**Background**

A hotel group runs its own fleet of service machines and pays for their repairs. Its night staff lose hours carrying parcels, towels and room-service bags. It wants an indoor delivery robot with lockable compartments and a touchscreen, which rides the lifts and serves several rooms on one trip.

**Goals**

- Four compartments, each for 10 kg and a parcel of 150 x 350 x 220 mm. Each guest reaches only their own.
- Staff can rearrange the inside by hand for a case of 320 x 400 x 250 mm.
- 1.2 m/s on the level; 5 degree ramps, 10 mm steps and 30 mm lift gaps.
- Ten hours on a charge with a quarter of the time under way: 24 V, 36 W on average.
- People on every side can see its state in a dim corridor.
- Works cost of at most 4,500 euros at 600 robots a year.

**Constraints**

- Passes 700 mm doorways with 50 mm free on each side, and turns round within an 800 mm circle.
- At most 1,350 mm high and 70 kg empty.
- Stops before a stair edge from full speed on the level. Stands on a 5 degree ramp without power.
- A shut compartment resists a 100 N pull, powered or not. A closing door presses with at most 15 N at its free edge.
- After a failure, staff can take out the parcels and one person can wheel the robot away.
- Fuses and battery are reached without lifting off the body.
- A drink spilled on the base stays out of the electrics.
- Charges at the group's docks, whose two contacts stand on the centre line, 125 and 165 mm above the floor (29.4 V, 4 A).
- We are a small sheet-metal and assembly shop without a welder. Our moulder's presses take parts up to 500 mm across.

**Design reasoning**

**What the building asks**

My sum of the pieces comes to about 60 kg against the 55 I aimed for. With 40 kg aboard the robot weighs 100 kg, and a 5 degree ramp pulls it with 100 x 9.81 x sin 5° = 85 N. The other hard cases are the step, a dip between the wheels, a stop at a stair edge, and laden boxes drawn out.

**Two tiers of two**

Four parcels side by side need 600 mm before any walls, which is the whole width allowed. In one column, each tier takes 389 mm with its floor, roof and door drive, so four take 1,556 mm. Two tiers of two give a body 490 mm wide on a 544 mm base, 1,200 mm high.

One door per tier would halve the door drives but show each guest the neighbour's parcel. I use four leaves.

**Keeping the driven wheels on the floor**

With the driven wheels at mid-length, the corners sweep a 721 mm circle. At the rear castors' line, the nose would sweep about 1,085 mm.

Four swivel castors, bolted fast to the chassis, carry the body. Rigid drive wheels between them would hang free over a dip, and sprung castors would let a tall body rock. So each drive wheel trails on its own milled aluminium rocker, 130 mm behind a 12 mm pivot with two bushes. It rises 11 mm and drops 16. A 3.85 N/mm spring, squeezed by 27 mm, gives 104 N; the wheel's own weight brings the tyre to about 140 N.

Hub motors drive the 140 mm tyres directly. The ramp asks 85 / 2 x 0.07 = 3 N m a wheel, against 8.5 rated and 25.5 peak. Without gears, a dead robot still rolls once its brakes are lifted.

**Stopping and standing**

Each hub has a spring-applied 5 N m brake: 2 x 5 / 0.07 = 143 N against the ramp's 85. Braking unloads a trailing wheel to 140 / (1 + 0.7 x 70 / 130) = 102 N, so at a friction of 0.7 the tyres hold 142 N. A knob on the left flank lifts both brakes through Bowden cables, with or without power.

Two floor sensors look ahead, 13 degrees down, and meet the floor 950 mm before the front castors. From 1.2 m/s at 1.5 m/s², the stop takes 480 mm, plus 60 for a reaction of 0.05 s. A slippery floor asks for more: at a friction of 0.4 the tyres hold 92 N, and the laden robot stops in 1.2² / (2 x 0.92) = 780 mm, plus 60. A beam 20 degrees down would reach only 630.

**Doors that give way**

The hinge stands about 13 mm inside the skin, and the worm gearbox reaches 14.5 mm or more from its shaft, so it can't sit on the hinge. It stands 120 mm away and turns the leaf through a 90 mm crank and a link. These form a parallelogram, so the door follows one to one.

The motor is rated at 1 N m and limited to 1.1. The worm would lock against a guest's push, so the crank is clamped between friction linings: 245 N x 2 faces x 10.9 mm x 0.25 to 0.35 slips at 1.3 to 1.9 N m. At the free edge, 224 mm out, that is 8.5 N at most. A soft lip fills the gap at the hinge.

A sprung 8 mm bolt locks each leaf without power. A 100 N pull at the edge puts 107 N on it, and 107 x 19.5 / 50.3 = 41.5 MPa, where even mild steel yields at about 235. After a failure, staff lever the bolt up with a 3 mm rod through a small hole above the door.

**Boxes and the bulky case**

Each parcel lies in a moulded box on two acetal rails. It draws out 200 mm to a stop, and lifts over the stop to come out. The middle of a drawn box is then 13 mm behind the front castors' floor contact, so its load doesn't tip the robot. With both boxes and the partition out, a tier is 376 mm wide at its floor, 286 high between the partition's channels and about 456 deep.

**A screwed frame and two kinds of skin**

Without a welder, the frame is cut and bent sheet: a 5 mm steel chassis plate, aluminium plates, and extruded uprights drawn together by M6 tie rods. Both tiers share one frame design.

The cost aim decides the skins. One side-shell mould serves left and right, because the piece turns over; so does one door-skin mould. Each makes 2,400 pieces a year, as does the box mould. The base cover and lid exceed the moulder's 500 mm and are needed once a robot, so they are vacuum formed, with drafted walls and routed openings. Lower trim and middle band share one forming shape, and the liner's two halves share another.

**Seeing, power and wiring**

The lidar looks out at 276 mm through a slot between base and body, past four 14 mm posts and one cable connector. A gasket and a raised collar close the base's top round it. An opal band at the waist glows on all sides.

The battery holds 24 x 15 = 360 Wh. Two brass bars at the rear meet the dock. Motors, brakes, castors, battery, computers, sensors, gearmotors and bolts are bought.

Motor leads pass through the hollow axles and rise in free loops. Each tier carries its own length of the main cable, and its plug enters the socket below as the tier is lowered.

The stop button stands on the lid, between the screen and the rear edge, about 1,130 mm up. On the base, between the dock's contacts, nobody would reach it in a hurry, and it would stand out about 9 mm further than the bars. Its four wires pass through the main cable, which so uses 15 of its 16 ways.

**Building and repairing**

Castors, pillars and drive units go onto the chassis first, then the deck. Most of the electrics are mounted on one plate and raised from below, followed by the battery. The base cover goes on, then the two finished tiers, the top band, the head plate and the lid.

A hatch in the left flank opens on the fuses and the battery plug. Four screws underneath release the battery, but the robot has to be raised for it. Repairing a lower door drive means lifting off the upper tier. I accept that to keep the drives out of the compartments.

**Check against the brief**

- Doorway: met, 78 mm free each side. Height: met, 1,200 mm. Turning circle: 721 mm as drawn; to be checked again with the front castors further forward, as asked below.
- Mass: about 60 kg by my sum, without the ballast asked for below; to be weighed with it.
- Separate compartments: met; a leaf and a partition close off each. Parcel: met; the box is 171 x 399 mm at its floor and 249 high. Case: met.
- Payload: to be tested. With both laden boxes drawn out, I estimate that the upper floor sags 1.4 mm, and the band below it has 2 mm to the doors.
- Speed and ramp: met by calculation. At their rating the motors give 150 / 8.5 x 0.07 = 1.24 m/s; whether a nearly flat battery still gives 1.2 is to be worked out from the motor's curve. Laden, it must descend slowly, since only 142 - 85 = 57 N is left for braking.
- Standing on the ramp: met, 142 N against 85, at a friction of 0.7. Below about 0.37 the laden robot slides, so this hangs on the floors' friction too; a more slippery ramp needs stronger wheel springs.
- Step: to be tested. While the drive wheels push from rest, the laden robot's front castors carry about 300 N and need 0.93 x 300 = 280 N of push. That asks for a friction of about 0.65 under the drive wheels, so it may stick on a slippery floor. There it must take the step with a short run-up, at a speed to be found in the test.
- Lift gap: met when crossed straight; a 75 mm castor wheel sinks 3 mm. The robot mustn't turn on the gap, since a castor wheel is only 25 mm wide and could drop in.
- Stair edge: to be tested. At a friction of 0.7 the stop takes 540 mm of 950, or about 570 laden; at 0.4 it takes 840 laden. The friction of the hotel's floors is still to be measured: below about 0.35 the laden robot needs more than there is, and the sensors would have to look further still. A flat beam returns less light, so the test must show that they see a dark carpet 900 mm away, and that they don't take the head of a ramp for a stair.
- Ten hours: 360 / 36 = 10, with nothing in hand; to be tested. A pack aged to 80 % gives only 8, so a larger one must be found within the 70 kg. Driving without a pause, at about 80 W, a charge lasts little over 4 hours.
- Door pull: the bolt holds; hinges and door frame are to be tested. Door pressure: met, 8.5 N.
- Parcels after a failure: met; once the bolt is up, a flat hook in the 2 mm gap between the leaves draws the door against its clutch with about 8.5 N. Wheeling away: brakes release without power; the push is to be tested.
- Fuses and battery: met. Dock contacts: met in place and height; the main switch below them stands out 10 to 12 mm further than the bars, and the skirt's foot 6 to 8, so the fit at a dock is to be tested. Unless the group's docks leave that room, which I have still to ask, the bars must stand further out and the switch be sunk. Light on all sides: met; brightness to be tested. Spill: to be tested.
- Cost: not costed; a priced parts list must show it before release. Shared moulds, formed covers and the common tier serve it.

One weak spot lies outside the brief. Empty, the rear castors are held down by only 586 x 0.181 - 280 x 0.199 = 50 N m, so a forward push of about 45 N at the screen lifts them, and so does a 100 N pull at an upper door. The robot could come down on the guest who pulls, so its rear castors must stay down under 100 N at an upper door's top edge. That asks for 100 x 1.04 = 104 N m, so the need is missed. Ballast at the tail alone, 0.46 m behind the front castors' floor contact, would take 54 / (9.81 x 0.46) = 12 kg and pass 70 kg. The front castors must come further forward too, and as they already swing within about 3 mm of the cover, the base must grow longer at the nose. Both are to be worked out within 70 kg and the 800 mm circle; the added mass lengthens each stop and weighs on the rear castors at a step, and the moved castors reach a stair edge sooner. So this comes first, then the floors' friction and the run-up.

The model that follows has neither the ballast nor the longer nose yet. It can't be released before the tipping, the floors' friction, the run-up, the battery's size, the fit at the dock and the cost are settled.

design.py (build123d, millimetres) builds the pieces and their assembly, and ends with product, the parts list, where each made piece names the folder of its shop programs. Part 1 of 5:

FILE: design.py
"""Hotel delivery robot: a base on four castors and two sprung drive wheels, two compartment modules with powered, bolted doors, and a lid with a touchscreen."""

import math
from functools import cache

from build123d import *


# ---------------------------------------------------------------- Skin
# x runs across, +y forward. A plan is (width, length, corner radius); each of its faces bows out by BOW.
# A profile is rows of (offset from the plan, height, radius), from the open rim to the flat.
BODY = (490, 556, 76)
BASE = (544, 600, 84)
BOW = 7
WALL = 3
SKIRT_Z, BASE_TOP = 36, 262
COVER_PROFILE = [(0, SKIRT_Z, 0), (-2.5, 90, 6), (-9, 95, 2), (-15, 222, 6), (-22, 227, 2), (-40, BASE_TOP, 8)]
# The cover's top is closed and sheds a spill over its shoulder. A formed collar stands round the lidar and squeezes a foam ring between it and the deck
COLLAR_R, COLLAR_H, COLLAR_HOLE, LIDAR_GASKET = 50, 4, 80, (92, 74, 6)
TIER_Z, TIER_H, TIER_PITCH = 310, 344, 389
SEAM_Y, REAR_GAP, DOOR_GAP, LEAF_GAP, BEVEL = 183, 1.5, 3, 2, 2.4
# A soft lip ends each side shell, so that a door's swinging edge stays 12 from anything hard and 2 from the lip
GUARD_Y, GUARD_LIP, GUARD_FOOT, GUARD_T, GUARD_L = 169, 12, 10, 1.5, 339
BAND_GAP, BAND_H, LIGHT_H, WAIST = 2, 18.5, 22.5, -18  # the doors swing through the gap
BAND_PROFILE = [(-1, BAND_H, 0), (-1.5, 14, 6), (WAIST, 0, 5)]
LIGHT_PROFILE = [(-3, 0, 0), (-3.3, 4, 6), (WAIST, LIGHT_H, 5)]
BAND_WINDOW = -52
CROWN_Z, CROWN_H = 1045.5, 46
CROWN_PROFILE = [(15.5, CROWN_H, 0), (14, 18, 8), (-4, 0, 5)]  # its rim stands 2.6 clear inside the lid
LID_Z, LID_TOP = 1072, 48
LID_PROFILE = [(23, 0, 0), (21.8, 24, 10), (-50, LID_TOP, 60)]
LIP_Y, LIP_RISE = -225, 19  # the rim sweeps up toward the rear
RIDGE_Y, RIDGE_Z, RIDGE_W, RIDGE_R = 132, 130, 304, 12
SCREEN_SLOPE, BROW_SLOPE, CHEEK_LEAN = 25, 38, 18
GLASS, GLASS_T, GLASS_R, TAPE_T = (256, 160), 2, 6, 2
SCREEN_FROM_RIDGE, RECESS = 98, 4
NECK, NECK_R, NECK_REAR, NECK_END, NECK_H, NECK_WALL = 452, 86, -226, 20, 26.5, 2
PORT_Z, PORT_PITCH, PORT_D = 203, 33, 16
STOP_AT, STOP_HOLE = (-50, -105), 16.25  # on the lid's flat rear, over a window of the head plate
BAR, BAR_ZS, BAR_PITCH = (82, 8, 4), (125, 165), 60
BLOCK, BLOCK_R, BLOCK_Z = (94, 32), 5, 60
SERVICE_X, SERVICE_Z, SERVICE = 122, 245, (6, 26)
CASTOR_X, CASTOR_Y = 188, 212
POST_X, POST_Y, POST_D = 210, 150, 14

# ---------------------------------------------------------------- Catalogue units: main switch, door gearmotor, cable clip
ROCKER_SWITCH_L = 21  # rim length, in front of the panel
ROCKER_SWITCH_W = 15  # rim width
ROCKER_SWITCH_RIM = 2  # rim thickness
ROCKER_SWITCH_CUT_L = 19.2  # cut-out length
ROCKER_SWITCH_CUT_W = 13  # cut-out width
ROCKER_SWITCH_PANEL_MIN = 0.8  # thinnest panel
ROCKER_SWITCH_PANEL_MAX = 2.5  # thickest panel
ROCKER_SWITCH_DEPTH = 12.5  # body depth behind the panel's front, without the tabs
ROCKER_SWITCH_TILT = 10  # tilt of the rocker to either side
ROCKER_SWITCH_TAB_W = 4.8  # width of the push-on tabs
ROCKER_SWITCH_TAB_L = 7.5  # length of the tabs
ROCKER_SWITCH_TABS = [[0, 0], [7, 0]]  # tabs' places, x and y
WORM_GEAR_MOTOR_BOX_L = 46  # gearbox length
WORM_GEAR_MOTOR_BOX_W = 32  # gearbox width
WORM_GEAR_MOTOR_BOX_H = 25  # gearbox height
WORM_GEAR_MOTOR_END = 14.5  # from the shaft to the gearbox's far end
WORM_GEAR_MOTOR_MOTOR = 24.4  # motor diameter
WORM_GEAR_MOTOR_MOTOR_L = 31  # motor length
WORM_GEAR_MOTOR_SHAFT = 6  # output shaft's diameter
WORM_GEAR_MOTOR_OUT = 14  # shaft beyond the mounting face
WORM_GEAR_MOTOR_FLAT = 5.5  # shaft across its flat
WORM_GEAR_MOTOR_FLAT_L = 11  # length of the flat
WORM_GEAR_MOTOR_BACK = 0  # shaft beyond the other side (0 = one shaft end)
WORM_GEAR_MOTOR_BOSS = 10  # diameter of the bush round the shaft
WORM_GEAR_MOTOR_BOSS_H = 0.8  # height of that bush
WORM_GEAR_MOTOR_HX = 33  # fixing holes, along the gearbox
WORM_GEAR_MOTOR_HY = 18  # fixing holes, across
WORM_GEAR_MOTOR_SCREW = 3  # fixing thread, metric coarse
WORM_GEAR_MOTOR_DEEP = 5  # depth of the thread
P_CLIP_NYLON_D = 6  # diameter of the cable or bundle that it holds
P_CLIP_NYLON_W = 10  # width of the band
P_CLIP_NYLON_T = 1.2  # thickness of the band
P_CLIP_NYLON_BEND = 1  # inner radius of the upper leg's bend
P_CLIP_NYLON_HOLE = 4.4  # screw hole
P_CLIP_NYLON_HX = 11.0  # from the cable's axis to the screw
P_CLIP_NYLON_END = 16.0  # from the cable's axis to the legs' end

# ---------------------------------------------------------------- Common
SIDES = (1, -1)
UP, DOWN = (Align.CENTER, Align.CENTER, Align.MIN), (Align.CENTER, Align.CENTER, Align.MAX)
CLEAR = {3: 3.4, 4: 4.5, 5: 5.5, 6: 6.6, 8: 9}  # ISO 273 clearance holes
PITCH = {3: 0.5, 4: 0.7, 5: 0.8, 6: 1, 8: 1.25, 10: 1.5, 14: 1, 16: 1}
CLINCH = {4: 5.4, 6: 8.7}  # holes for self-clinching nuts
LEAD_IN = 0.5
BRACKET_T, PLATE_T, BOARD_T = 2, 3, 1.6
DRAFT, FORM_DRAFT = 1, 3
FORM_PLAY = 0.05  # room for the free side of a formed wall
GROMMET_HOLE, LEAD_HOLE, PLUG_GRIP = 20, 8, 0.04

# ---------------------------------------------------------------- Chassis
CHASSIS_Z, CHASSIS_T, CHASSIS_EDGE = 100, 5, -16
CHASSIS_TOP = CHASSIS_Z + CHASSIS_T
DECK_TOP, DECK_EDGE = BASE_TOP - WALL, -45
DECK_Z = DECK_TOP - PLATE_T
PILLAR_L, PILLAR_AF, PILLAR_THREAD = DECK_Z - CHASSIS_TOP, 14, 18
POST_L, POST_STUD, POST_THREAD, POST_FLATS, POST_RELIEF = 53.5, 15, 16, (12, 36, 48), (6.2, 2.65)
CASTOR_HOLES, CASTOR_D, CASTOR_W, CASTOR_TRAIL, FRONT_CASTOR_Y = 48, 75, 25, 24, 223
WHEEL_WINDOW = [(228, 72, 8), (170, 72, 8), (170, 40, 3), (145, 40, 3), (145, 15, 3), (122, 15, 3)]  # its front half, round tyre, brake and spring
BLOCK_NOTCH = (60, -266)
COVER_SCREWS, NECK_SCREWS = [(-205, 70), (205, 70), (-100, 232), (100, 232)], [(-205, -30), (205, -30), (-80, -215), (80, -215)]
NECK_FLANGE = 34
# The electrics stand on a plate that is lowered out of the chassis. Window and plate are a T: (half width of its stem, start of its bar, half width, half length).
BAY, ELECTRICS, ELECTRICS_T = (77, 95, 153, 244), (90, 76, 156, 260), 4
UNIT_Z, ELECTRICS_Z = CHASSIS_Z, CHASSIS_Z - ELECTRICS_T
# Each module carries its own length of the trunk; its plug enters the socket below as it is lowered on the tie rods.
TRUNK_X, TRUNK_Y, TRUNK_CUT, TRUNK_ROOM = 210, -95, (12, 32), (19, 42, 5)
TRUNK_TAIL, TRUNK_SOCKET_H, TRUNK_PLUG_H, TRUNK_NOSE, TRUNK_HOOD = 8, 32, 17, (10, 30, 18), 14
# The slot posts are 3.5 longer than the spacers above, so the base's socket stands on a riser: 17.3 of the plug's nose enter. The riser's gasket seals the deck's hole.
RISER, RISER_SCREW, RISER_PASS, RISER_GASKET_T, RISER_SQUEEZE = (20, 62, 4.5), 25, (14, 33), 1, 0.2
RISER_Z, RISER_ROOM = DECK_TOP + RISER_GASKET_T - RISER_SQUEEZE, (RISER[0] + 1, RISER[1] + 2, RISER[2] + 0.5)

# ---------------------------------------------------------------- Drive wheels and suspension
# The body stands on four castors, all fast to the chassis. Each drive wheel trails on a rocker, which a coil spring over the axle presses to the floor with 140 N.
# The rear castors stay down to 2.5 m/s2 of braking, and more when laden; the controller brakes at 1.5, and the brakes give 2.4 at most.
TRACK, WHEEL_D, TYRE_W, RIM_D = 400, 140, 45, 112
AXLE_Z, AXLE_D, AXLE_FLATS, AXLE_BORE, AXLE_OUT, HUB_MID = WHEEL_D / 2, 15, 12, 7.5, 26, 35
BRAKE_D, BRAKE_L = 84, 17  # two brakes of 5 N m hold 143 N; the laden robot pulls 85 N on 5 degrees
BEAM_T, BEAM_TOP, BEAM_BELLY, BEAM_TAIL, CLAMP_GAP = 25, 17.5, -16, 10, 0.5  # heights from the axle
BEAM_X = TRACK / 2 - HUB_MID - BRAKE_L - BEAM_T / 2
PIVOT_Y, BUMP, DROOP = 130, 5, 7  # degrees: a wheel rises 11 over a bar or the crest of a ramp, and drops 16 into a dip
PIVOT_D, PIVOT_L, PIVOT_THREAD, PIVOT_SEAT, PIVOT_PLAY, FLANGE_T = 12, 40, 16, 14, 0.2, 1
CLEVIS, CLEVIS_CHEEK, CLEVIS_WEB, CLEVIS_SCREW, CLEVIS_THREAD, DOWEL, DOWEL_DEEP = (56, 44, 44), 12.6, 8, (20, 15), 14, (5, 12), 8
CAP_T, CAP_L, CAP_SCREW_Y, CAP_THREAD = 8, 50, 16, 13
SPRING_WIRE, SPRING_D, SPRING_COILS, SPRING_FREE, SPRING_L = 2.2, 20, 11, 77, 50  # 3.85 N/mm: 104 N as fitted, 147 N at the bump, 42 N at the droop
SEAT_T, SEAT_SPIGOT, SEAT_PEG, SEAT_GRIP, PEG_DEEP = 2, (15, 5), (5, 2.5), 0.1, 3
SPRING_Z = BEAM_TOP + SEAT_T
TOWER_HALF, TOWER_REACH, TOWER_SCREW = 16.5, 34, 27
# The stops carry only a wheel that hangs (130 N, on a rubber washer that a steel one backs) or one that is lifted by more than its travel.
STOP_PIN_Y, STOP_PIN, STOP_PIN_THREAD, STOP_SLOT, STOP_T, STOP_BACKING = 53, (8, 35), 11, (18, 9.5), 5, (24, 8.4, 2)
LEAD_X = 102  # where a motor's lead rises through the chassis
# A knob on the left flank lifts both brakes through Bowden cables, with or without power; a quarter turn locks it out, and the robot is wheeled away.
# While it is out, its contact keeps the motion board from driving.
RELEASE, RELEASE_AT, RELEASE_EAR, RELEASE_ROD, RELEASE_STROKE, RELEASE_KNOB, RELEASE_HOLE = (44, 22, 20), (-228, 104), 19, 8, 15, (25, 7), 12
LEVER_R, LEVER_Z, LEVER_T, LEVER_TURN, LEVER_LUG = 57, -11, 5, 15, 26

# ---------------------------------------------------------------- Battery and electrics of the base
BATTERY, BATTERY_Z, PACK_PLUG_AT, PACK_PLUG, PACK_NOSE = (140, 200, 75), 70, (-60, 60), (22, 11, 20), (19, 8, 8)
TRAY_HALF, TRAY_REACH, TRAY_SCREW, BRIDGE_SCREW = BATTERY[1] / 2 + 3.5, 132, (55, 122), (35, 122)
PAD, PAD_ROOM = (50, 150, 10), 7
TRAY_Z = ELECTRICS_Z - BRACKET_T  # four screws from below release the battery
BRIDGE_TOP = BATTERY_Z + BATTERY[2] + PAD_ROOM + BRACKET_T
MOTION_BOARD, POWER_BOARD, DOOR_BOARD, BOARD_INSET, BOARD_LIFT = (100, 110), (150, 90), (110, 90), 5, 10
POWER_BOARD_AT, DOOR_BOARD_AT = (0, 186), (0, -10)
POWER_SOCKETS = {"supply": (-56, -32), "dock": (-40, -32), "motion": (20, -32), "computer": (42, -32), "head": (55, -32), "5 V": (-64, 0), "12 V": (64, 0),
                 "stop relay": (36, 32), "modules": (52, 32), "battery": (-40, 32), "charger": (-22, 32), "driver": (36, 2)}
MOTION_SOCKETS = {"power": (0, 46), "computer": (28, 46), "driver": (0, -46), "sonars": (-40, -12), "release": (-40, -26), "cliff": (40, -24)}
DOOR_SOCKETS = {"in": (45, -12), "light": (32, -27),
                **{f"{hand} {name}": (side * x, y) for hand, side in (("right", 1), ("left", -1)) for name, x, y in (("shut", 10, 27), ("motor", 24, 27), ("open", 38, 27), ("box", 12, -27), ("lock", 12, 39))}}
COMPUTER, COMPUTER_HOLE, COMPUTER_LIFT = (136, 130, 42), (60, 76), 40
DRIVER, DRIVER_AT, DRIVER_HOLE = (126, 97, 31), (0, -192), (69, 30)
RELAY, RELAY_AT, RELAY_EAR, RELAY_TAB = (28, 28, 26), [(-118, -125), (118, -125)], 22, 11
FUSE, FUSE_AT, FUSE_EAR, FUSE_PITCH, FUSE_ROWS, FUSE_STUD = (50, 70, 22), (-202, -108), 41, 11, (1, 14, 27), (4, 6)
# The fuse block's studs, by way and row: outputs, feeds (one bar joins those of the last three ways), and the negative bus
FUSE_STUDS = {"10 A": (0, 0), "30 A": (1, 0), "7.5 A": (2, 0), "1 A": (3, 0), "10 A feed": (0, 1), "battery": (2, 1),
              "driver return": (0, 2), "coil return": (1, 2), "battery return": (2, 2), "board return": (3, 2)}
# A hatch in the left flank opens on the fuses, the battery's plug, and the one plug in which all leads of the cover end
COVER_SOCKET_AT, SOCKET_BRACKET_W, SOCKET_FOOT, SOCKET_SCREW, LOOM_OFFSET = (-168, -10, 185), 36, 24, (10, 16), -24
HATCH, HATCH_Y, HATCH_Z, HATCH_GAP, HATCH_SUNK, HATCH_SCREW = (190, 84, 5), -60, 165, 0.75, 1.7, 85
HATCH_BRACKET_W, HATCH_FOOT, HATCH_FOOT_SCREW = 16, 22, 14
# Four cliff sensors look straight down, at nose and tail. Two more look ahead through the cover and meet the floor 950 before the front castors; a stop from 1.2 m/s takes 540, and 840 when laden at a friction of 0.4.
CLIFF, CLIFF_AT, CLIFF_EAR, CLIFF_BOOT = (20, 14, 12), (100, 271), 15, (7, 8)
LOOK_AT, LOOK_TILT, LOOK_LEG, LOOK_FOOT, LOOK_SCREW, LOOK_W, LOOK_WINDOW, LOOK_WINDOW_Z = (137, 236), 13, 102, 24, (12, -15), 40, (30, 20), 200
RESISTOR, RESISTOR_AT, RESISTOR_EAR = (28, 50, 15), (118, -195), 31
CONVERTER, CONVERTER_AT, CONVERTER_EAR = (32, 46, 18), [(99, 186), (-99, 186)], 29
LIDAR_Y, LIDAR_Z, LIDAR_D, LIDAR_HOLE, LIDAR_SCREW = 165, 244, 76, 82, 20
SLING_W, SLING_HALF, SLING_REACH, SLING_SCREW = 70, 46, 72, (63, 20)
DECK_WASHER = (7, 3.2, 0.5)  # keeps the tips of the screws that enter the deck from below clear of the cover
CAMERA, CAMERA_Z, CAMERA_Y, CAMERA_PITCH, CAMERA_WINDOW = (90, 25, 25), 150, 255, 45, (100, 32)
CAMERA_FOOT, CAMERA_SCREW, CAMERA_BRACKET_W, SONAR_L = 23, (24, 268), 70, 18
ROCKER_X, SOCKET_X, SOCKET, SOCKET_CUT, SOCKET_DEEP, BLOCK_WALL, BLOCK_FLANGE = -22, 22, (38, 20), (32, 15), 13, 2, 7
SERVICE_DEEP, STOP_STROKE = 9, 2.5
# A contact screw clamps metal only: bar, sleeve through the cover, washer, ring terminal and spring washer; each is (outside, bore, height)
CONTACT_SLEEVE, CONTACT_WASHER, CONTACT_TERMINAL, CONTACT_SPRING, TERMINAL_L = (6, 3.2, 3.2), (9, 3.2, 0.8), (6, 3.2, 1), (5.6, 3.1, 1), 16
ROCKER_CUT = (ROCKER_SWITCH_CUT_L + 0.2, ROCKER_SWITCH_CUT_W)

# ---------------------------------------------------------------- Compartment module, z = 0 at half its height
FRAME_HALF, PLATE_EDGE = 166.5, -5  # to the plates' inner faces
PLATE_OUT = FRAME_HALF + PLATE_T
SPACER_L = TIER_PITCH - 2 * PLATE_OUT
UPRIGHT, UPRIGHT_PORT, UPRIGHT_THREAD, PORT_CORE = (12, 40), 13, 14, 4.2
TIE_L = 365
SHELL_SCREW_Z, BOSS_D, PILOT_D, RIB_T, RIB_H, RIB_L = 130, 8.5, 3.5, 1.4, 7, 300
TAB_X, TAB_Y, TAB_W, TAB_H, TAB_HOLE, RELIEF = 100, -258, 30, 30, 21, 3
BAND_SCREWS, BAND_LIFT, CROWN_LIFT = [(0, -248), (0, 248), (-215, 20), (215, 20)], 20, 5
# An apron, folded down from the floor plate's front edge, carries the drawn boxes; its ends taper to clear the band
APRON_Y, APRON_W, APRON_H, APRON_FLAT, APRON_END, APRON_HOLE = 259, 320, 22, 60, 15, 6
FLOOR_WINDOWS = [((-94, -10), (74, 330)), ((94, -10), (74, 330)), ((0, -10), (44, 330))]
TOP_WINDOWS = [((-125, -80), (100, 220)), ((125, -80), (100, 220)), ((0, 120), (110, 130)), ((0, -140), (110, 120))]
LINER_HALF, LINER_REAR, LINER_FRONT, LINER_DEEP, LINER_WALL, LINER_FLANGE, LINER_R = 196, -240, 236.8, 153, 2, 7.5, (20, 8)
LINER_Z = LINER_DEEP - FRAME_HALF
BEZEL_T, BEZEL_HALF, BEZEL_Z, SEAL_T, SEAL_W, GLUE_LINE = 5, 205, 145, 6, 6, 0.1
BOX, BOX_WALL, BOX_R, BOX_X = (180, 425, 249), 2.5, 14, 96  # inside, at the rim
SCOOP, SCOOP_R, KEEL, KEEL_L, KEEL_PLAY, PIP = (140, 165), 25, (2, 4), 370, 0.5, (2.9, 2.8)
RAIL, RAIL_X, RAIL_Y, RAIL_SCREW, RAIL_SINK = (20, 436, 6), 55, 13, 195, 9.4
# A box is a drawer: a rib under it meets a stop while its middle is still 45 behind the rails' ends. Staff lift it over the stop to take it out.
BOX_OUT, BOX_LIFT, BOX_RIB_Y, BOX_STOP = 200, 4, 18, (70, 20, 5)
# The shut door's buffer stands against the handle and keeps the box home. Put in backward, the box stops 43 short on its handle.
HANDLE_PITCH, HANDLE_OUT, HANDLE_D, HANDLE_Z, HANDLE_THREAD, BUFFER = 96, 45, 8, 55, 8, (20, 10)
# The partition slides out for large goods, but only with both doors open: a shut door stands before its hold-down.
PARTITION_T, PARTITION_FRONT, CHANNEL, CHANNEL_WALL, CHANNEL_Y, HOLD_DOWN = 3, 245, (7.5, 8, 452), 2, 6, (8, 460)
RAIL_Z = LINER_WALL - FRAME_HALF
BOX_Z = RAIL_Z + RAIL[2]
CATCH, CATCH_Z, STRIKE, CATCH_LEAD = (50, 14, 15), -100, (40, 12, 1.5), 4

# ---------------------------------------------------------------- Doors, as on the right
HINGE, DOOR_OPEN, HINGE_EAR, HINGE_SWEEP = (225, 200), 100, 8, 23
CRANK, CRANK_ANGLE, LINK, LINK_ANGLE = 90, 160, 120, 200  # crank, link and door arm make a parallelogram
PANEL_Y, PANEL_XS, ARM_Z, DOOR_SCREW_XS, DOOR_SCREW_Z = 249, (3, 209), 151.5, (30, 160), 110
# The door counts as shut only when the bolt's contact and the reed over the keeper's magnet are both made.
LOCK, LOCK_AT, LOCK_SCREW, BOLT_D, BOLT_OUT, BOLT_STROKE = (26, 26, 34), (16, 208), 9, 8, 23.5, 8
# After a fault, staff push a 3 mm rod through a hole above the door, under the bolt's knob, and lever it up; a flat hook in the leaves' gap then draws the door with 9 N.
KNOB_D, KNOB_NECK, KNOB_T, ROD_HOLE, ROD_CLEAR = 20, 4, 2.5, 5, 8
ROD_Z = PLATE_OUT + LOCK[2] + KNOB_NECK - 1
KEEPER_X, KEEPER_END, KEEPER_HOLE, DOOR_MAGNET, DOOR_MAGNET_AT, SHUT_REED_AT = 29, (21, 194), 9.5, (6, 3), (16, 232), (22.5, 232)
PIN_AF, PIN_D, PIN_PLAY, PIN_JOURNAL, PIN_THREAD, END_PLAY, PIN_SEAT = 10, 6, 0.05, 6, 8, 1, 8
PIN_COLLAR = FRAME_HALF - ARM_Z - FLANGE_T - END_PLAY  # the door hangs on its top hinge; the bottom pin only guides it
# A link with its bush is 4 high on a shoulder of 5 to 5.2; the end play takes the scatter of the sheet and of the door's height.
LINK_T, LINK_W, LINK_SEAT, LINK_PLAY, SHOULDER_L = 3, 15, 7, 0.1, 5.2
HINGE_POST_AF, HINGE_POST_L = 14, FRAME_HALF - ARM_Z + PLATE_T + FLANGE_T - SHOULDER_L
# A steel plate backs the top hinge: it carries the 7 N m of a 100 N push on an open door past the notch in the top plate.
HINGE_PLATE_T, HINGE_PLATE_R, HINGE_PLATE_SCREW, HINGE_PLATE_ANGLE, HINGE_SINK = 4, (7.5, 5), (55, 16), 164, 11.6
CRANK_T, CRANK_HUB, CRANK_TIP, MAGNET, MAGNET_AT = 5, 15, 7, (8, 4), 32
# The crank is gripped between two linings, one on the hub's flange and one on a pressure plate that two flats key to the hub.
# Three disc springs in series press with 245 N over 1.5 of travel. At a friction of 0.25 to 0.35 it slips at 1.3 to 1.9 N m:
# above the 1.1 N m that the bridge allows, and under the gearbox's peak of 2 N m, so a hand can push an open door.
CLUTCH_D, SPIGOT_D, SPIGOT_L, SPIGOT_PLAY, CLUTCH_FLANGE, CLUTCH_THREAD, KEY_HOLE = 28, 14, 19, 0.05, 1.5, 10, 3
LINING_T, DISC_BORE, DISC_T, DISC_H = 1, 14.2, 0.6, 0.85  # a disc is 1.35 high when free
CLUTCH_PLATE, CLUTCH_FLATS, FLATS_END, FLATS_PLAY = (30, 1.5), 12, -0.2, 0.2
DOOR_STOP, DOOR_STOP_AT = (8, 8), 76
FLUSH_NUT = 7.4
SHAFT_D, SHAFT_FLAT = WORM_GEAR_MOTOR_SHAFT, WORM_GEAR_MOTOR_FLAT - WORM_GEAR_MOTOR_SHAFT / 2
CRANK_Z = ARM_Z + SHOULDER_L
CLUTCH_BORE, MAGNET_HOLE, DOOR_MAGNET_HOLE = SHAFT_D + 0.02, MAGNET[0] + 0.1, DOOR_MAGNET[0] + 0.1
GEARBOX_MID, GEARBOX_BUSH = WORM_GEAR_MOTOR_END - WORM_GEAR_MOTOR_BOX_L / 2, WORM_GEAR_MOTOR_BOSS + 1
GEARBOX_HOLES = [(GEARBOX_MID + i * WORM_GEAR_MOTOR_HX / 2, j * WORM_GEAR_MOTOR_HY / 2) for i in (-1, 1) for j in (-1, 1)]
REED_HOLES, REED_LEAD, LINK_ACCESS = [(7.5, -7), (7.5, 7)], 12, 12  # the magnet stops under one end of a reed, where it pulls hardest
LED_OFFSET, LED, LED_GAP, LED_LEAD_AT, LED_LEAD_HOLE = -44, (6, 12), 60, (226, -120), 12

# ---------------------------------------------------------------- Head
HEAD_PLATE = (440, 324)
HEAD_WINDOWS = [((0, -105), (300, 56)), ((-140, 35), (110, 170)), ((140, 35), (110, 170))]
TRUNK_CLIPS = [(40, -55), (14, -55)]
CROWN_WINDOW = -45
LCD = (228, 140, 9)
LID_WINDOW = (LCD[0] + 2.5, LCD[1] + 2.5, 3.5)
LID_BRACKET_W, LID_LEG, LID_FOOT, LID_PAD, LID_SCREW, LID_PLAY = 50, 8.5, 17.5, 26, 11, 0.15
LID_HOLE = 6.5  # lets each lid screw float by 1.25 under its flange
TABLET, TABLET_AT, TABLET_HOLE = (100, 72, 20), (0, 55), (56, 26)
FISHEYE_HOLE, GRILLE_X, GRILLE_HOLE, GRILLE_PITCH, AERIAL_AT = 16.25, 70, 3, 6, (100, -110)


# ================================================================ Shared shapes
def sind(angle):
    return math.sin(math.radians(angle))


def cosd(angle):
    return math.cos(math.radians(angle))


def tand(angle):
    return math.tan(math.radians(angle))


def polar(radius, angle, about=(0, 0)):
    return (about[0] + radius * cosd(angle), about[1] + radius * sind(angle))


def four(x, y, about=(0, 0)):
    return [(about[0] + i * x, about[1] + j * y) for j in (-1, 1) for i in (-1, 1)]


def both(points):
    """Points on the right, then their mirror images on the left."""
    return [(side * x, y) for side in SIDES for x, y in points]


def bows(plan):
    """Centre of a plan's corner, and the radii of its side and end faces less the corner's."""
    width, length, corner = plan
    x, y = width / 2 - corner - BOW, length / 2 - corner - BOW
    return x, y, (y * y + BOW * BOW) / (2 * BOW), (x * x + BOW * BOW) / (2 * BOW)


def outline(plan, offset=0):
    """Four bowed faces and four round corners."""
    x, y, side, end = bows(plan)
    r = plan[2] + offset
    a = polar(r, math.degrees(math.asin(y / side)), (x, y))
    b = polar(r, math.degrees(math.acos(x / end)), (x, y))
    with BuildSketch() as sketch:
        with BuildLine():
            for s in SIDES:
                ThreePointArc((s * a[0], -s * a[1]), (s * (plan[0] / 2 + offset), 0), (s * a[0], s * a[1]))
                RadiusArc((s * a[0], s * a[1]), (s * b[0], s * b[1]), -r)
                ThreePointArc((s * b[0], s * b[1]), (0, s * (plan[1] / 2 + offset)), (-s * b[0], s * b[1]))
                RadiusArc((-s * b[0], s * b[1]), (-s * a[0], s * a[1]), -r)
        make_face()
    return sketch.sketch


def rounded(corners):
    """A sketch through corners (x, y) or (x, y, radius)."""
    with BuildSketch() as sketch:
        with BuildLine():
            Polyline(*[c[:2] for c in corners], close=True)
        make_face()
        for x, y, *radius in corners:
            if radius and radius[0]:
                fillet(sketch.vertices().sort_by_distance((x, y, 0))[0], radius[0])
    return sketch.sketch


def inset(profile, wall, past):
    """The profile one wall further in, run on past its rim."""
    way = 1 if profile[-1][1] > profile[0][1] else -1
    points = [Vector(o, z) for o, z, _ in profile]
    runs = [(b - a).normalized() for a, b in zip(points, points[1:])] + [Vector(-1, 0)]
    inward = [Vector(-run.Y, run.X) * way for run in runs]
    rim = points[0] + inward[0] * wall
    rim += runs[0] * ((points[0].Y - way * past - rim.Y) / runs[0].Y)
    rows = [(rim.X, rim.Y, 0)]
    for point, row, a, b in zip(points[1:], profile[1:], inward, inward[1:]):
        corner = point + (a + b) * (wall / (1 + a.dot(b)))
        rows.append((corner.X, corner.Y, row[2] - math.copysign(wall, a.cross(b).Z * way)))
    return rows


def swept(plan, corners):
    """A section of (offset, height, radius) corners, turned round each arc of a plan."""
    section = rounded(corners)
    with BuildPart() as ring:
        for arc in outline(plan).wire().order_edges():
            start, end = arc @ 0 - arc.arc_center, arc @ 1 - arc.arc_center
            if start.cross(end).Z < 0:
                start, end = end, start
            with BuildSketch(Plane(arc.arc_center + start, x_dir=start, z_dir=start.cross(Vector(0, 0, 1)))):
                add(section)
            revolve(axis=Axis(arc.arc_center, (0, 0, 1)), revolution_arc=start.get_angle(end))
    return ring.part


def tub(plan, profile, wall=0, past=0):
    """The solid under a profile; with a wall, the room inside it."""
    rows = inset(profile, wall, past)
    core = 6 - plan[2]
    with BuildPart() as solid:
        add(swept(plan, [*rows, (core, rows[-1][1]), (core, rows[0][1])]))
        with BuildSketch(Plane.XY.offset(rows[0][1])):
            add(outline(plan, core))
        extrude(amount=rows[-1][1] - rows[0][1], dir=(0, 0, 1))
    return solid.part


def on_cover(x, z, end=-1, plan=BASE):
    """The plane that touches the base cover's rear (end -1) or front (end 1) at x and z; its y points up."""
    (o0, z0, _), (o1, z1, _) = next(pair for pair in zip(COVER_PROFILE, COVER_PROFILE[1:]) if pair[1][1] > z)
    lean = (o1 - o0) / (z1 - z0)
    big = bows(plan)[3] + plan[2]
    r = big + o0 + lean * (z - z0)
    out = Vector(x / r, end * math.sqrt(1 - (x / r) ** 2))
    return Plane(Vector(0, end * (plan[1] / 2 - big), z) + out * r, x_dir=(-out.Y, out.X, 0), z_dir=(out.X, out.Y, -lean))


def on_flank(y, z):
    """The plane that touches the base cover's left flank."""
    return Plane(Rot(0, 0, 90) * on_cover(y, z, 1, (BASE[1], BASE[0], BASE[2])).location)


# Planes on the lid's two slopes and its flat rear, in the lid's own coordinates
SCREEN_PLANE = Plane(Location((0, RIDGE_Y, RIDGE_Z), (SCREEN_SLOPE, 0, 0)) * Pos(0, -SCREEN_FROM_RIDGE))
BROW_PLANE = Plane(Location((0, RIDGE_Y, RIDGE_Z), (-BROW_SLOPE, 0, 0)) * Pos(0, 60))
STOP_PLANE = Plane((*STOP_AT, LID_TOP), z_dir=(0, 0, 1))


@cache
def lid_body(wall=0, past=0):
    """A shallow dome with a hipped wedge; the screen lies in a recess of the rear slope."""
    foot = LID_TOP - 24
    with BuildPart() as wedge:
        with Locations((0, RIDGE_Y - 40, foot)):
            Box(400, 400, 150, align=UP)
        faces = [SCREEN_PLANE, BROW_PLANE, *[Plane((s * RIDGE_W / 2, 0, RIDGE_Z), z_dir=(s * cosd(CHEEK_LEAN), 0, sind(CHEEK_LEAN))) for s in SIDES]]
        for face in faces:
            split(bisect_by=face.offset(-wall), keep=Keep.BOTTOM)
        fillet([e for e in wedge.edges() if e.center().Z > foot + 1], RIDGE_R - wall)
        with BuildSketch(Plane.XY.offset(foot)):
            add(outline(BODY, -wall))
        extrude(amount=150, mode=Mode.INTERSECT)
    with BuildPart() as lid:
        add(tub(BODY, LID_PROFILE, wall, past))
        add(wedge.part)
        spread = 2 * wall * tand(45 / 2) + 1
        with BuildSketch(SCREEN_PLANE.offset(-RECESS - wall)):
            RectangleRounded(GLASS[0] + spread, GLASS[1] + spread, GLASS_R + spread / 2)
        extrude(amount=RECESS + 1, taper=-45, mode=Mode.SUBTRACT)
        slope = lid.faces().filter_by(SCREEN_PLANE.offset(-wall)).filter_by(lambda face: face.inner_wires())[0]
        fillet(slope.inner_wires()[0].edges(), 2 * WALL - wall)
    return lid.part


def folded(line, width, t=BRACKET_T):
    """A strip along x, bent to a middle line of (y, z) points; its inner radius is one thickness."""
    points = [Vector(*p) for p in line]
    runs = [(b - a).normalized() for a, b in zip(points, points[1:])]
    left, right = [], []
    for k, point in enumerate(points):
        a, b = runs[max(k - 1, 0)], runs[min(k, len(runs) - 1)]
        out = Vector(-a.Y - b.Y, a.X + b.X) * (t / 2 / (1 + a.dot(b)))
        turn = round(a.cross(b).Z, 6)
        left.append((*tuple(point + out)[:2], turn and (t if turn > 0 else 2 * t)))
        right.append((*tuple(point - out)[:2], turn and (2 * t if turn > 0 else t)))
    with BuildPart() as strip:
        with BuildSketch(Plane.YZ):
            add(rounded(left + right[::-1]))
        extrude(amount=width / 2, both=True)
    return strip.part


def hat(half, rise, reach, t=BRACKET_T):
    """Middle line of a top hat whose feet lie on z = 0; a negative rise hangs below them."""
    side = [(reach, t / 2), (half, t / 2), (half, t / 2 + rise)]
    return [(-y, z) for y, z in side] + side[::-1]


def holed(sketch, holes):
    """A sketch less round holes, given as (diameter, places)."""
    with BuildSketch() as pierced:
        add(sketch)
        for d, places in holes:
            with Locations(*places):
                Circle(d / 2, mode=Mode.SUBTRACT)
    return pierced.sketch


def turned(corners):
    """A round piece about z, from its (radius, z) corners."""
    with BuildPart() as piece:
        with BuildSketch(Plane.XZ):
            add(rounded(corners))
        revolve(axis=Axis.Z)
    return piece.part


def hexagon(flats, length):
    with BuildPart() as bar:
        with BuildSketch():
            RegularPolygon(flats / 2, 6, major_radius=False)
        extrude(amount=length)
    return bar.part


# ================================================================ Hole patterns and places worked out from the sizes
def board_holes(size, about=(0, 0)):
    """One at each corner, and two more along a long board."""
    x, y = size[0] / 2 - BOARD_INSET, size[1] / 2 - BOARD_INSET
    return four(x, y, about) + (four(0, y, about)[::2] if size[0] > 120 else [])


POSTS = four(POST_X, POST_Y)
CASTORS = four(CASTOR_X, CASTOR_Y)[:2] + four(CASTOR_X, FRONT_CASTOR_Y)[2:]
CASTOR_SCREWS = [p for castor in CASTORS for p in four(CASTOR_HOLES / 2, CASTOR_HOLES / 2, castor)]
TOWER_SCREWS, TOWER_FEET = both([(BEAM_X, s * TOWER_SCREW) for s in SIDES]), [(0, s * TOWER_SCREW) for s in SIDES]
PIVOTS = both([(BEAM_X, PIVOT_Y)])
CLEVIS_DOWELS = both([(CLEVIS_SCREW[0], 0)])
UNIT_SCREWS = [*four(*DRIVER_HOLE, DRIVER_AT), *[(x, y + RELAY_EAR) for x, y in RELAY_AT], *four(0, RESISTOR_EAR, RESISTOR_AT)[::2]]
CHASSIS_UNIT_SCREWS = four(FUSE_EAR, 0, FUSE_AT)[:2] + [(x, y + s * CONVERTER_EAR) for x, y in CONVERTER_AT for s in SIDES] + four(0, RELEASE_EAR, RELEASE_AT)[::2]
ELECTRICS_SCREWS = both([(110, 10 - BAY[1]), (110, -BAY[3] - 8), ((BAY[0] + ELECTRICS[0]) / 2, 60), (60, BAY[3] + 8)])
CLIFFS, CLIFF_HOLES = four(*CLIFF_AT), both([(CLIFF_EAR, 0)])
CLIFF_SCREWS = [(x + dx, y) for x, y in CLIFFS for dx, _ in CLIFF_HOLES]
LOOK_FEET = both([LOOK_SCREW])
LOOK_SCREWS = [(x + dx, y + dy) for x, y in both([LOOK_AT]) for dx, dy in LOOK_FEET]
LOOK_LINE = [(-LOOK_FOOT, PLATE_T / 2), *[polar(run, 90 - LOOK_TILT, (0, PLATE_T / 2)) for run in (0, LOOK_LEG + CLIFF[1] / 2 + 2)]]
LOOK_SEAT = Plane((0, *polar(LOOK_LEG, 90 - LOOK_TILT, LOOK_LINE[1])), x_dir=(1, 0, 0), z_dir=(0, cosd(LOOK_TILT), -sind(LOOK_TILT))).offset(PLATE_T / 2)
HATCH_PLANE, RELEASE_PLANE = on_flank(HATCH_Y, HATCH_Z), on_flank(RELEASE_AT[1], CHASSIS_TOP + RELEASE[2] / 2)
HATCH_BACK, HATCH_HOLES = HATCH_PLANE.offset(-HATCH_SUNK - WALL), both([(HATCH_SCREW, 0)])
# A hatch bracket stands on the chassis under its screw, its y outward
HATCH_FEET = [Plane((*tuple(HATCH_BACK.from_local_coords((x, y, 0)))[:2], CHASSIS_TOP), x_dir=-HATCH_PLANE.x_dir).location for x, y in HATCH_HOLES]
HATCH_FOOT_SCREWS = [tuple((foot * Pos(0, -HATCH_FOOT_SCREW)).position)[:2] for foot in HATCH_FEET]
HATCH_SEAT = Plane(HATCH_FEET[0].inverse() * HATCH_BACK.location * Pos(HATCH_SCREW, 0))
POWER_BOARD_HOLES, DOOR_BOARD_HOLES = board_holes(POWER_BOARD, POWER_BOARD_AT), board_holes(DOOR_BOARD, DOOR_BOARD_AT)
SLING_SCREWS = four(*SLING_SCREW, (0, LIDAR_Y))
CHASSIS_TAPS = [(4, ELECTRICS_SCREWS + both([CAMERA_SCREW]) + CHASSIS_UNIT_SCREWS + HATCH_FOOT_SCREWS + TOWER_SCREWS + LOOK_SCREWS), (3, CLIFF_SCREWS)]
CHASSIS_BORES = [(CLINCH[6], CASTOR_SCREWS), (DOWEL[0] + 0.1, [(x + dx, y) for x, y in PIVOTS for dx, _ in CLEVIS_DOWELS])]
ELECTRICS_TAPS = [(4, four(*TRAY_SCREW) + four(*BRIDGE_SCREW) + UNIT_SCREWS)]
RISER_HOLES, RISER_SCREWS = four(0, RISER_SCREW)[::2], four(0, RISER_SCREW, (TRUNK_X, TRUNK_Y))[::2]
SOCKET_FEET, SOCKET_SCREWS = both([SOCKET_SCREW]), [(COVER_SOCKET_AT[0] + y, COVER_SOCKET_AT[1] - x) for x, y in both([SOCKET_SCREW])]
DECK_TAPS, DECK_NUTS = [(3, SLING_SCREWS + RISER_SCREWS + SOCKET_SCREWS)], [(CLINCH[4], COVER_SCREWS + NECK_SCREWS)]

UPRIGHT_SCREWS = [(x, y + s * UPRIGHT_PORT) for x, y in POSTS for s in SIDES]
SHELL_BOSSES = four(POST_Y - UPRIGHT_PORT, SHELL_SCREW_Z)
RAILS = both([(BOX_X - RAIL_X, RAIL_Y), (BOX_X + RAIL_X, RAIL_Y)])
RAIL_SCREWS = [(x, y + s * RAIL_SCREW) for x, y in RAILS for s in SIDES]
HINGE_PLATE_HOLES = [(HINGE_PLATE_SCREW[0], s * HINGE_PLATE_SCREW[1]) for s in SIDES]
HINGE_PLATE_SCREWS = both([polar(y, HINGE_PLATE_ANGLE + 90, polar(x, HINGE_PLATE_ANGLE, HINGE)) for x, y in HINGE_PLATE_HOLES])
ARM_PIN = polar(CRANK, CRANK_ANGLE, HINGE)
MOTOR = polar(LINK, LINK_ANGLE, HINGE)
MOTOR_SCREWS = both([(MOTOR[0] - y, MOTOR[1] + x) for x, y in GEARBOX_HOLES])
CRANK_LEAN = math.degrees(math.acos((CRANK_HUB - CRANK_TIP) / CRANK))
STOP_ASIDE = (CRANK_HUB + DOOR_STOP[0] / 2 - DOOR_STOP_AT * cosd(CRANK_LEAN)) / sind(CRANK_LEAN)
DOOR_STOPS = both([polar(STOP_ASIDE, CRANK_ANGLE - DOOR_OPEN - 90, polar(DOOR_STOP_AT, CRANK_ANGLE - DOOR_OPEN, MOTOR))])
REED_ANGLE = CRANK_ANGLE - DOOR_OPEN - REED_LEAD
OPEN_REED_SCREWS = both([polar(y, REED_ANGLE + 90, polar(MAGNET_AT + x, REED_ANGLE, MOTOR)) for x, y in REED_HOLES])
SHUT_REED_SCREWS = both([(SHUT_REED_AT[0] + y, SHUT_REED_AT[1] + x) for x, y in REED_HOLES])
LOCK_HOLES = [(0, s * LOCK_SCREW) for s in SIDES]
LOCK_SCREWS = both([(LOCK_AT[0], LOCK_AT[1] + y) for _, y in LOCK_HOLES])
FLOOR_HOLES = [(CLEAR[4], RAIL_SCREWS), (LED_LEAD_HOLE, [LED_LEAD_AT])]
TOP_TAPS, TOP_NUTS = [(3, OPEN_REED_SCREWS + SHUT_REED_SCREWS)], [(CLINCH[4], BAND_SCREWS)]
DOOR_SCREWS = [(x, s * DOOR_SCREW_Z) for x in DOOR_SCREW_XS for s in SIDES]

# The liner's rear wall, seen from inside at the catch, and the box that rests against the catch
CATCH_PLANE = Plane((0, LINER_REAR + (LINER_Z - CATCH_Z) * tand(FORM_DRAFT), CATCH_Z), x_dir=(1, 0, 0), z_dir=(0, cosd(FORM_DRAFT), sind(FORM_DRAFT)))
BOX_H = BOX[2] + BOX_WALL
BOX_Y = CATCH_PLANE.origin.Y + (CATCH[2] + STRIKE[2]) / cosd(FORM_DRAFT) - (BOX_Z + BOX_H - CATCH_Z) * tand(FORM_DRAFT) + BOX[1] / 2 + BOX_WALL
HANDLE_PLANE = Plane((0, BOX[1] / 2 + BOX_WALL - (BOX_H - HANDLE_Z) * tand(FORM_DRAFT), HANDLE_Z), x_dir=(1, 0, 0), z_dir=(0, cosd(FORM_DRAFT), -sind(FORM_DRAFT)))
HANDLE_HOLES = both([(HANDLE_PITCH / 2, 0)])

HEAD_Z = TIER_Z + TIER_H / 2 + TIER_PITCH + PLATE_OUT + SPACER_L
HEAD_TOP = HEAD_Z + PLATE_T
TRUNK_CLIP_SCREWS = [(x + s * P_CLIP_NYLON_HX, y) for (x, y), s in zip(TRUNK_CLIPS, SIDES)]
HEAD_TAPS, HEAD_NUTS = [(3, four(*TABLET_HOLE, TABLET_AT))], [(CLINCH[4], TRUNK_CLIP_SCREWS)]


def slope_inside(profile, z):
    """Where a lid bracket's leg meets the slope of a shell that stands at z, and the way inward along that slope."""
    outer, inner = (Vector(offset, z + height) for offset, height, _ in inset(profile, WALL + LID_PLAY + BRACKET_T / 2, 0)[1:3])
    inward = (inner - outer).normalized()
    return outer + inward * ((LID_LEG - outer.X) / inward.X), inward


# A lid bracket lies at the middle of each face, its y the offset from the body: the pad is bonded under the lid, the foot screwed from under the top band
FACES = [Rot(0, 0, 90 * k) * Pos(0, BODY[1 - k % 2] / 2) for k in range(4)]
(HEEL, FOOT_WAY), (KNEE, PAD_WAY) = slope_inside(CROWN_PROFILE, 0), slope_inside(LID_PROFILE, LID_Z - CROWN_Z)
LID_BRACKET_LINE = [(p.X, p.Y) for p in (HEEL + FOOT_WAY * LID_FOOT, HEEL, KNEE, KNEE + PAD_WAY * LID_PAD)]
FOOT_PLANE = Plane((0, *tuple(HEEL + FOOT_WAY * LID_SCREW)[:2]), x_dir=(1, 0, 0), z_dir=(0, -FOOT_WAY.Y, FOOT_WAY.X))
LID_SCREW_SEATS = [Plane(face * FOOT_PLANE.offset(BRACKET_T / 2 + LID_PLAY + WALL).location) for face in FACES]
GRILLE = [polar(ring * GRILLE_PITCH, 60 * k / max(ring, 1), (s * GRILLE_X, 0)) for s in SIDES for ring in range(3) for k in range(max(6 * ring, 1))]
BROW_HOLES = [(FISHEYE_HOLE, [(0, 0)]), (GRILLE_HOLE, GRILLE)]
BAND_Z = -TIER_H / 2 - BAND_GAP - BAND_H


def rod_ways(offset, z):
    """Where the release rod passes a wall so far outside the body's front, at the piece's own height z."""
    return [Plane((x, BODY[1] / 2 + offset, z), z_dir=(0, 1, 0)) for x, _ in both([LOCK_AT])]


UPPER_ROD_Z = TIER_Z + TIER_H / 2 + TIER_PITCH + ROD_Z

BAND_RODS, CROWN_RODS = rod_ways(BAND_PROFILE[0][0], ROD_Z - TIER_PITCH - BAND_Z), rod_ways(CROWN_PROFILE[0][0], UPPER_ROD_Z - CROWN_Z)
LID_RODS, BRACKET_RODS = rod_ways(LID_PROFILE[0][0], UPPER_ROD_Z - LID_Z), rod_ways(LID_LEG - BODY[1] / 2, UPPER_ROD_Z - CROWN_Z)

FOOT_HOLES = four(*TRAY_SCREW) + four(*BRIDGE_SCREW)  # tray and bridge each leave room for the tips of the other's screws
TRAY_LINE = hat(TRAY_HALF, BATTERY_Z - BRACKET_T - TRAY_Z, TRAY_REACH)
BRIDGE_LINE = hat(TRAY_HALF, BRIDGE_TOP - BRACKET_T - UNIT_Z, TRAY_REACH)
BRIDGE_HOLES = [(CLEAR[4], four(*COMPUTER_HOLE)), (CLEAR[3], board_holes(MOTION_BOARD))]
SLING_LINE = hat(SLING_HALF, LIDAR_Z - DECK_Z, SLING_REACH)
SLING_FEET, SLING_HOLES = four(*SLING_SCREW[::-1]), [(CLEAR[3], four(LIDAR_SCREW, LIDAR_SCREW)), (12, [(0, 0)])]
CAMERA_FEET, CAMERA_HOLES = both([(CAMERA_SCREW[0], CAMERA_SCREW[1] - CAMERA_Y)]), both([(CAMERA_PITCH / 2, CAMERA_Z - CHASSIS_TOP)])
CAMERA_LINE = [(CAMERA_FOOT, BRACKET_T / 2), (-BRACKET_T / 2, BRACKET_T / 2), (-BRACKET_T / 2, CAMERA_Z - CHASSIS_TOP + CAMERA[1] / 2)]
HATCH_LEG = [HATCH_SEAT.from_local_coords((0, up, -BRACKET_T / 2)) for up in ((BRACKET_T / 2 - HATCH_SEAT.offset(-BRACKET_T / 2).origin.Z) / HATCH_SEAT.y_dir.Z, 9)]
HATCH_LINE = [(-HATCH_FOOT, BRACKET_T / 2), *[(p.Y, p.Z) for p in HATCH_LEG]]
TOWER_LINE = hat(TOWER_HALF, AXLE_Z + SPRING_Z + SPRING_L + SEAT_T - CHASSIS_TOP, TOWER_REACH, PLATE_T)
SOCKET_SEAT = Plane((0, 0, COVER_SOCKET_AT[2] - DECK_Z), x_dir=(1, 0, 0), z_dir=(0, -1, 0))
SOCKET_LINE = [(SOCKET_FOOT, -PLATE_T / 2), (PLATE_T / 2, -PLATE_T / 2), (PLATE_T / 2, SOCKET_SEAT.origin.Z - TRUNK_CUT[1] / 2 - 8)]

PORTS = [on_cover(s * PORT_PITCH / 2, PORT_Z, end) for end in (-1, 1) for s in SIDES]
BLOCK_PLANE, SERVICE_PLANE, WINDOW_PLANE = on_cover(0, BLOCK_Z), on_cover(SERVICE_X, SERVICE_Z), on_cover(0, CAMERA_Z, 1)
LOOK_PLANES = [on_cover(x, LOOK_WINDOW_Z, 1) for x, _ in both([LOOK_AT])]
BAR_PLANES = [on_cover(0, z) for z in BAR_ZS]
BAR_SCREWS = [plane.shift_origin(plane.from_local_coords((s * BAR_PITCH / 2, 0, 0))) for plane in BAR_PLANES for s in SIDES]


# ================================================================ Base: made pieces
def tee(stem, neck, half, end, radius):
    """A T whose bar lies at the rear."""
    right = [(half, -end, 8), (half, -neck, radius), (stem, -neck, 6), (stem, end, 8)]
    return rounded(right + [(-x, y, r) for x, y, r in right[::-1]])


@cache
def make_chassis_plate():
    holes = [(CLEAR[8], POSTS), (CLEAR[6], [p for pivot in PIVOTS for p in four(*CLEVIS_SCREW, pivot)]), (GROMMET_HOLE, both([(LEAD_X, 0)])), (LEAD_HOLE, CLIFFS)]
    window = WHEEL_WINDOW + [(x, -y, r) for x, y, r in WHEEL_WINDOW[::-1]]
    with BuildPart() as plate:
        with BuildSketch():
            add(holed(outline(BASE, CHASSIS_EDGE), holes + CHASSIS_TAPS + CHASSIS_BORES))
            for side in SIDES:
                add(rounded([(side * x, y, r) for x, y, r in window]), mode=Mode.SUBTRACT)
            with Locations(*both([(BEAM_X, STOP_PIN_Y)])):
                SlotOverall(*STOP_SLOT, rotation=90, mode=Mode.SUBTRACT)
            add(tee(*BAY, 15), mode=Mode.SUBTRACT)
            with Locations((0, BLOCK_NOTCH[1])):  # lets the charging block pass
                RectangleRounded(2 * BLOCK_NOTCH[0], 40, 6, align=(Align.CENTER, Align.MAX), mode=Mode.SUBTRACT)
        extrude(amount=CHASSIS_T)
    return plate.part


@cache
def make_electrics_plate():
    with BuildPart() as plate:
        with BuildSketch():
            add(holed(tee(*ELECTRICS, 8), [(CLEAR[4], ELECTRICS_SCREWS), (CLEAR[3], POWER_BOARD_HOLES), *ELECTRICS_TAPS]))
            RectangleRounded(BATTERY[0] + 1, BATTERY[1] + 3, 3, mode=Mode.SUBTRACT)  # locates the battery sideways
        extrude(amount=ELECTRICS_T)
    return plate.part


@cache
def make_deck():
    holes = [(CLEAR[8], POSTS), (LIDAR_HOLE, [(0, LIDAR_Y)])]
    with BuildPart() as deck:
        with BuildSketch():
            add(holed(outline(BASE, DECK_EDGE), holes + DECK_TAPS + DECK_NUTS))
            with Locations((TRUNK_X, TRUNK_Y)):
                Rectangle(*RISER_PASS, mode=Mode.SUBTRACT)
        extrude(amount=PLATE_T)
    return deck.part


def riser_pad(window, t):
    with BuildPart() as pad:
        with BuildSketch():
            add(holed(RectangleRounded(*RISER, mode=Mode.PRIVATE), [(CLEAR[3], RISER_HOLES)]))
            Rectangle(*window, mode=Mode.SUBTRACT)
        extrude(amount=t)
    return pad.part


@cache
def make_trunk_riser():
    return riser_pad(TRUNK_CUT, PLATE_T)


@cache
def make_riser_gasket():
    return riser_pad(RISER_PASS, RISER_GASKET_T)


@cache
def make_lidar_gasket():
    """Closed-cell foam, squeezed by a third; its bore grips the lidar's base."""
    outside, bore, t = LIDAR_GASKET
    with BuildPart() as gasket:
        Cylinder(outside / 2, t, align=UP)
        Hole(bore / 2)
    return gasket.part


@cache
def make_pillar():
    with BuildPart() as pillar:
        add(hexagon(PILLAR_AF, PILLAR_L))
        with Locations(Pos(0, 0, PILLAR_L), Rot(180, 0, 0)):
            add(tapped_hole(8, PILLAR_THREAD), mode=Mode.SUBTRACT)
    return pillar.part


def tap_drill(d, thread):
    """Diameter and full depth of the hole under a blind thread."""
    return {4: 3.3, 5: 4.2, 6: 5, 8: 6.8}[d], thread + round(3 * PITCH[d])


def tapped_hole(d, thread):
    """A blind tapped hole down from z = 0, with its lead-in and the drill's point."""
    drill, deep = tap_drill(d, thread)
    return turned([(0, 0), (d / 2 + 0.3, 0), (d / 2, -0.3), (d / 2, -thread), (drill / 2, -thread), (drill / 2, -deep), (0, -deep - drill / 2 / tand(59))])


POST_OUTLINE = [(4 - 0.8, -POST_STUD), (4, -POST_STUD + 0.8), (4, -POST_RELIEF[1]), (POST_RELIEF[0] / 2, -POST_RELIEF[1]), (POST_RELIEF[0] / 2, 0), (POST_D / 2 - LEAD_IN, 0), (POST_D / 2, LEAD_IN),
                (POST_D / 2, POST_L - LEAD_IN), (POST_D / 2 - LEAD_IN, POST_L)]


@cache
def make_slot_post():
    flats, low, high = POST_FLATS
    with BuildPart() as post:
        add(turned([(0, -POST_STUD), *POST_OUTLINE, (0, POST_L)]))
        with Locations((0, 0, POST_L)):
            add(tapped_hole(6, POST_THREAD), mode=Mode.SUBTRACT)
        with Locations(*[(s * (flats + POST_D) / 2, 0, low) for s in SIDES]):  # spanner flats
            Box(POST_D, POST_D, high - low, align=UP, mode=Mode.SUBTRACT)
    return post.part


CLAMP_Z, AXLE_SLOT = CLAMP_GAP - AXLE_FLATS / 2, AXLE_D + 0.2
# The rocker's M6 threads: (y, z, the way that the face looks, length)
ROCKER_THREADS = [*[(s * CAP_SCREW_Y, CLAMP_Z, -1, CAP_THREAD) for s in SIDES], (STOP_PIN_Y, BEAM_TOP, 1, STOP_PIN_THREAD + 2)]


def rocker_sketch():
    """From the axle's clamp to the pivot; the tail is bevelled so that it stays under the chassis at the bump."""
    tail, nose = -CAP_L / 2, PIVOT_Y - BEAM_BELLY
    return rounded([(tail, CLAMP_Z, 2), (5 - tail, CLAMP_Z, 20), (PIVOT_Y / 2, BEAM_BELLY, 30), (nose, BEAM_BELLY, 15), (nose, BEAM_TOP, 15),
                    (-SPRING_D / 2 - 1, BEAM_TOP, 4), (tail, BEAM_TAIL, 3)])


@cache
def make_rocker():
    """The wheel's axle runs along x through the origin."""
    r, half = PIVOT_SEAT / 2, BEAM_T / 2
    with BuildPart() as rocker:
        with BuildSketch(Plane.YZ):
            add(rocker_sketch())
        extrude(amount=half, both=True)
        with Locations((0, 0, AXLE_FLATS / 2)):  # takes the hub motor's axle, 15 with flats of 12
            Box(BEAM_T, AXLE_SLOT, AXLE_FLATS, align=DOWN, mode=Mode.SUBTRACT)
        with Locations(Location((0, PIVOT_Y, 0), (0, 90, 0))):  # H7 for the bushes
            add(turned([(0, -half), (r + LEAD_IN, -half), (r, LEAD_IN - half), (r, half - LEAD_IN), (r + LEAD_IN, half), (0, half)]), mode=Mode.SUBTRACT)
        for y, z, way, length in ROCKER_THREADS:
            with Locations(Plane((0, y, z), z_dir=(0, 0, way))):
                add(tapped_hole(6, length), mode=Mode.SUBTRACT)
        with Locations((0, 0, BEAM_TOP)):  # takes the spring seat's peg
            peg = SEAT_PEG[0] / 2
            add(turned([(0, 0), (peg, 0), (peg, -PEG_DEEP), (0, -PEG_DEEP - peg / tand(59))]), mode=Mode.SUBTRACT)
    return rocker.part


PEG_R, SEAT_TOP = (SEAT_PEG[0] + SEAT_GRIP) / 2, SEAT_T + SEAT_SPIGOT[1]
SEAT_OUTLINE = [(PEG_R - LEAD_IN, -SEAT_PEG[1]), (PEG_R, LEAD_IN - SEAT_PEG[1]), (PEG_R, 0), (SPRING_D / 2, 0),
                (SPRING_D / 2, SEAT_T), (SEAT_SPIGOT[0] / 2, SEAT_T), (SEAT_SPIGOT[0] / 2, SEAT_TOP - 2 * LEAD_IN), (SEAT_SPIGOT[0] / 2 - 2 * LEAD_IN, SEAT_TOP)]


@cache
def make_spring_seat():
    """Its peg is pressed into the rocker or the tower; its spigot stands in the spring."""
    return turned([(0, -SEAT_PEG[1]), *SEAT_OUTLINE, (0, SEAT_TOP)])


@cache
def make_wheel_spring():
    with BuildPart() as spring:
        Cylinder(SPRING_D / 2, SPRING_L, align=UP)
        Hole(SPRING_D / 2 - SPRING_WIRE)
    return spring.part


CLEVIS_SLOT, CLEVIS_TOP = BEAM_T + 2 * FLANGE_T + PIVOT_PLAY, CHASSIS_Z - AXLE_Z
CLEVIS_FACE = CLEVIS_SLOT / 2 + CLEVIS_CHEEK
CLEVIS_MID = CLEVIS_FACE - CLEVIS[0] / 2
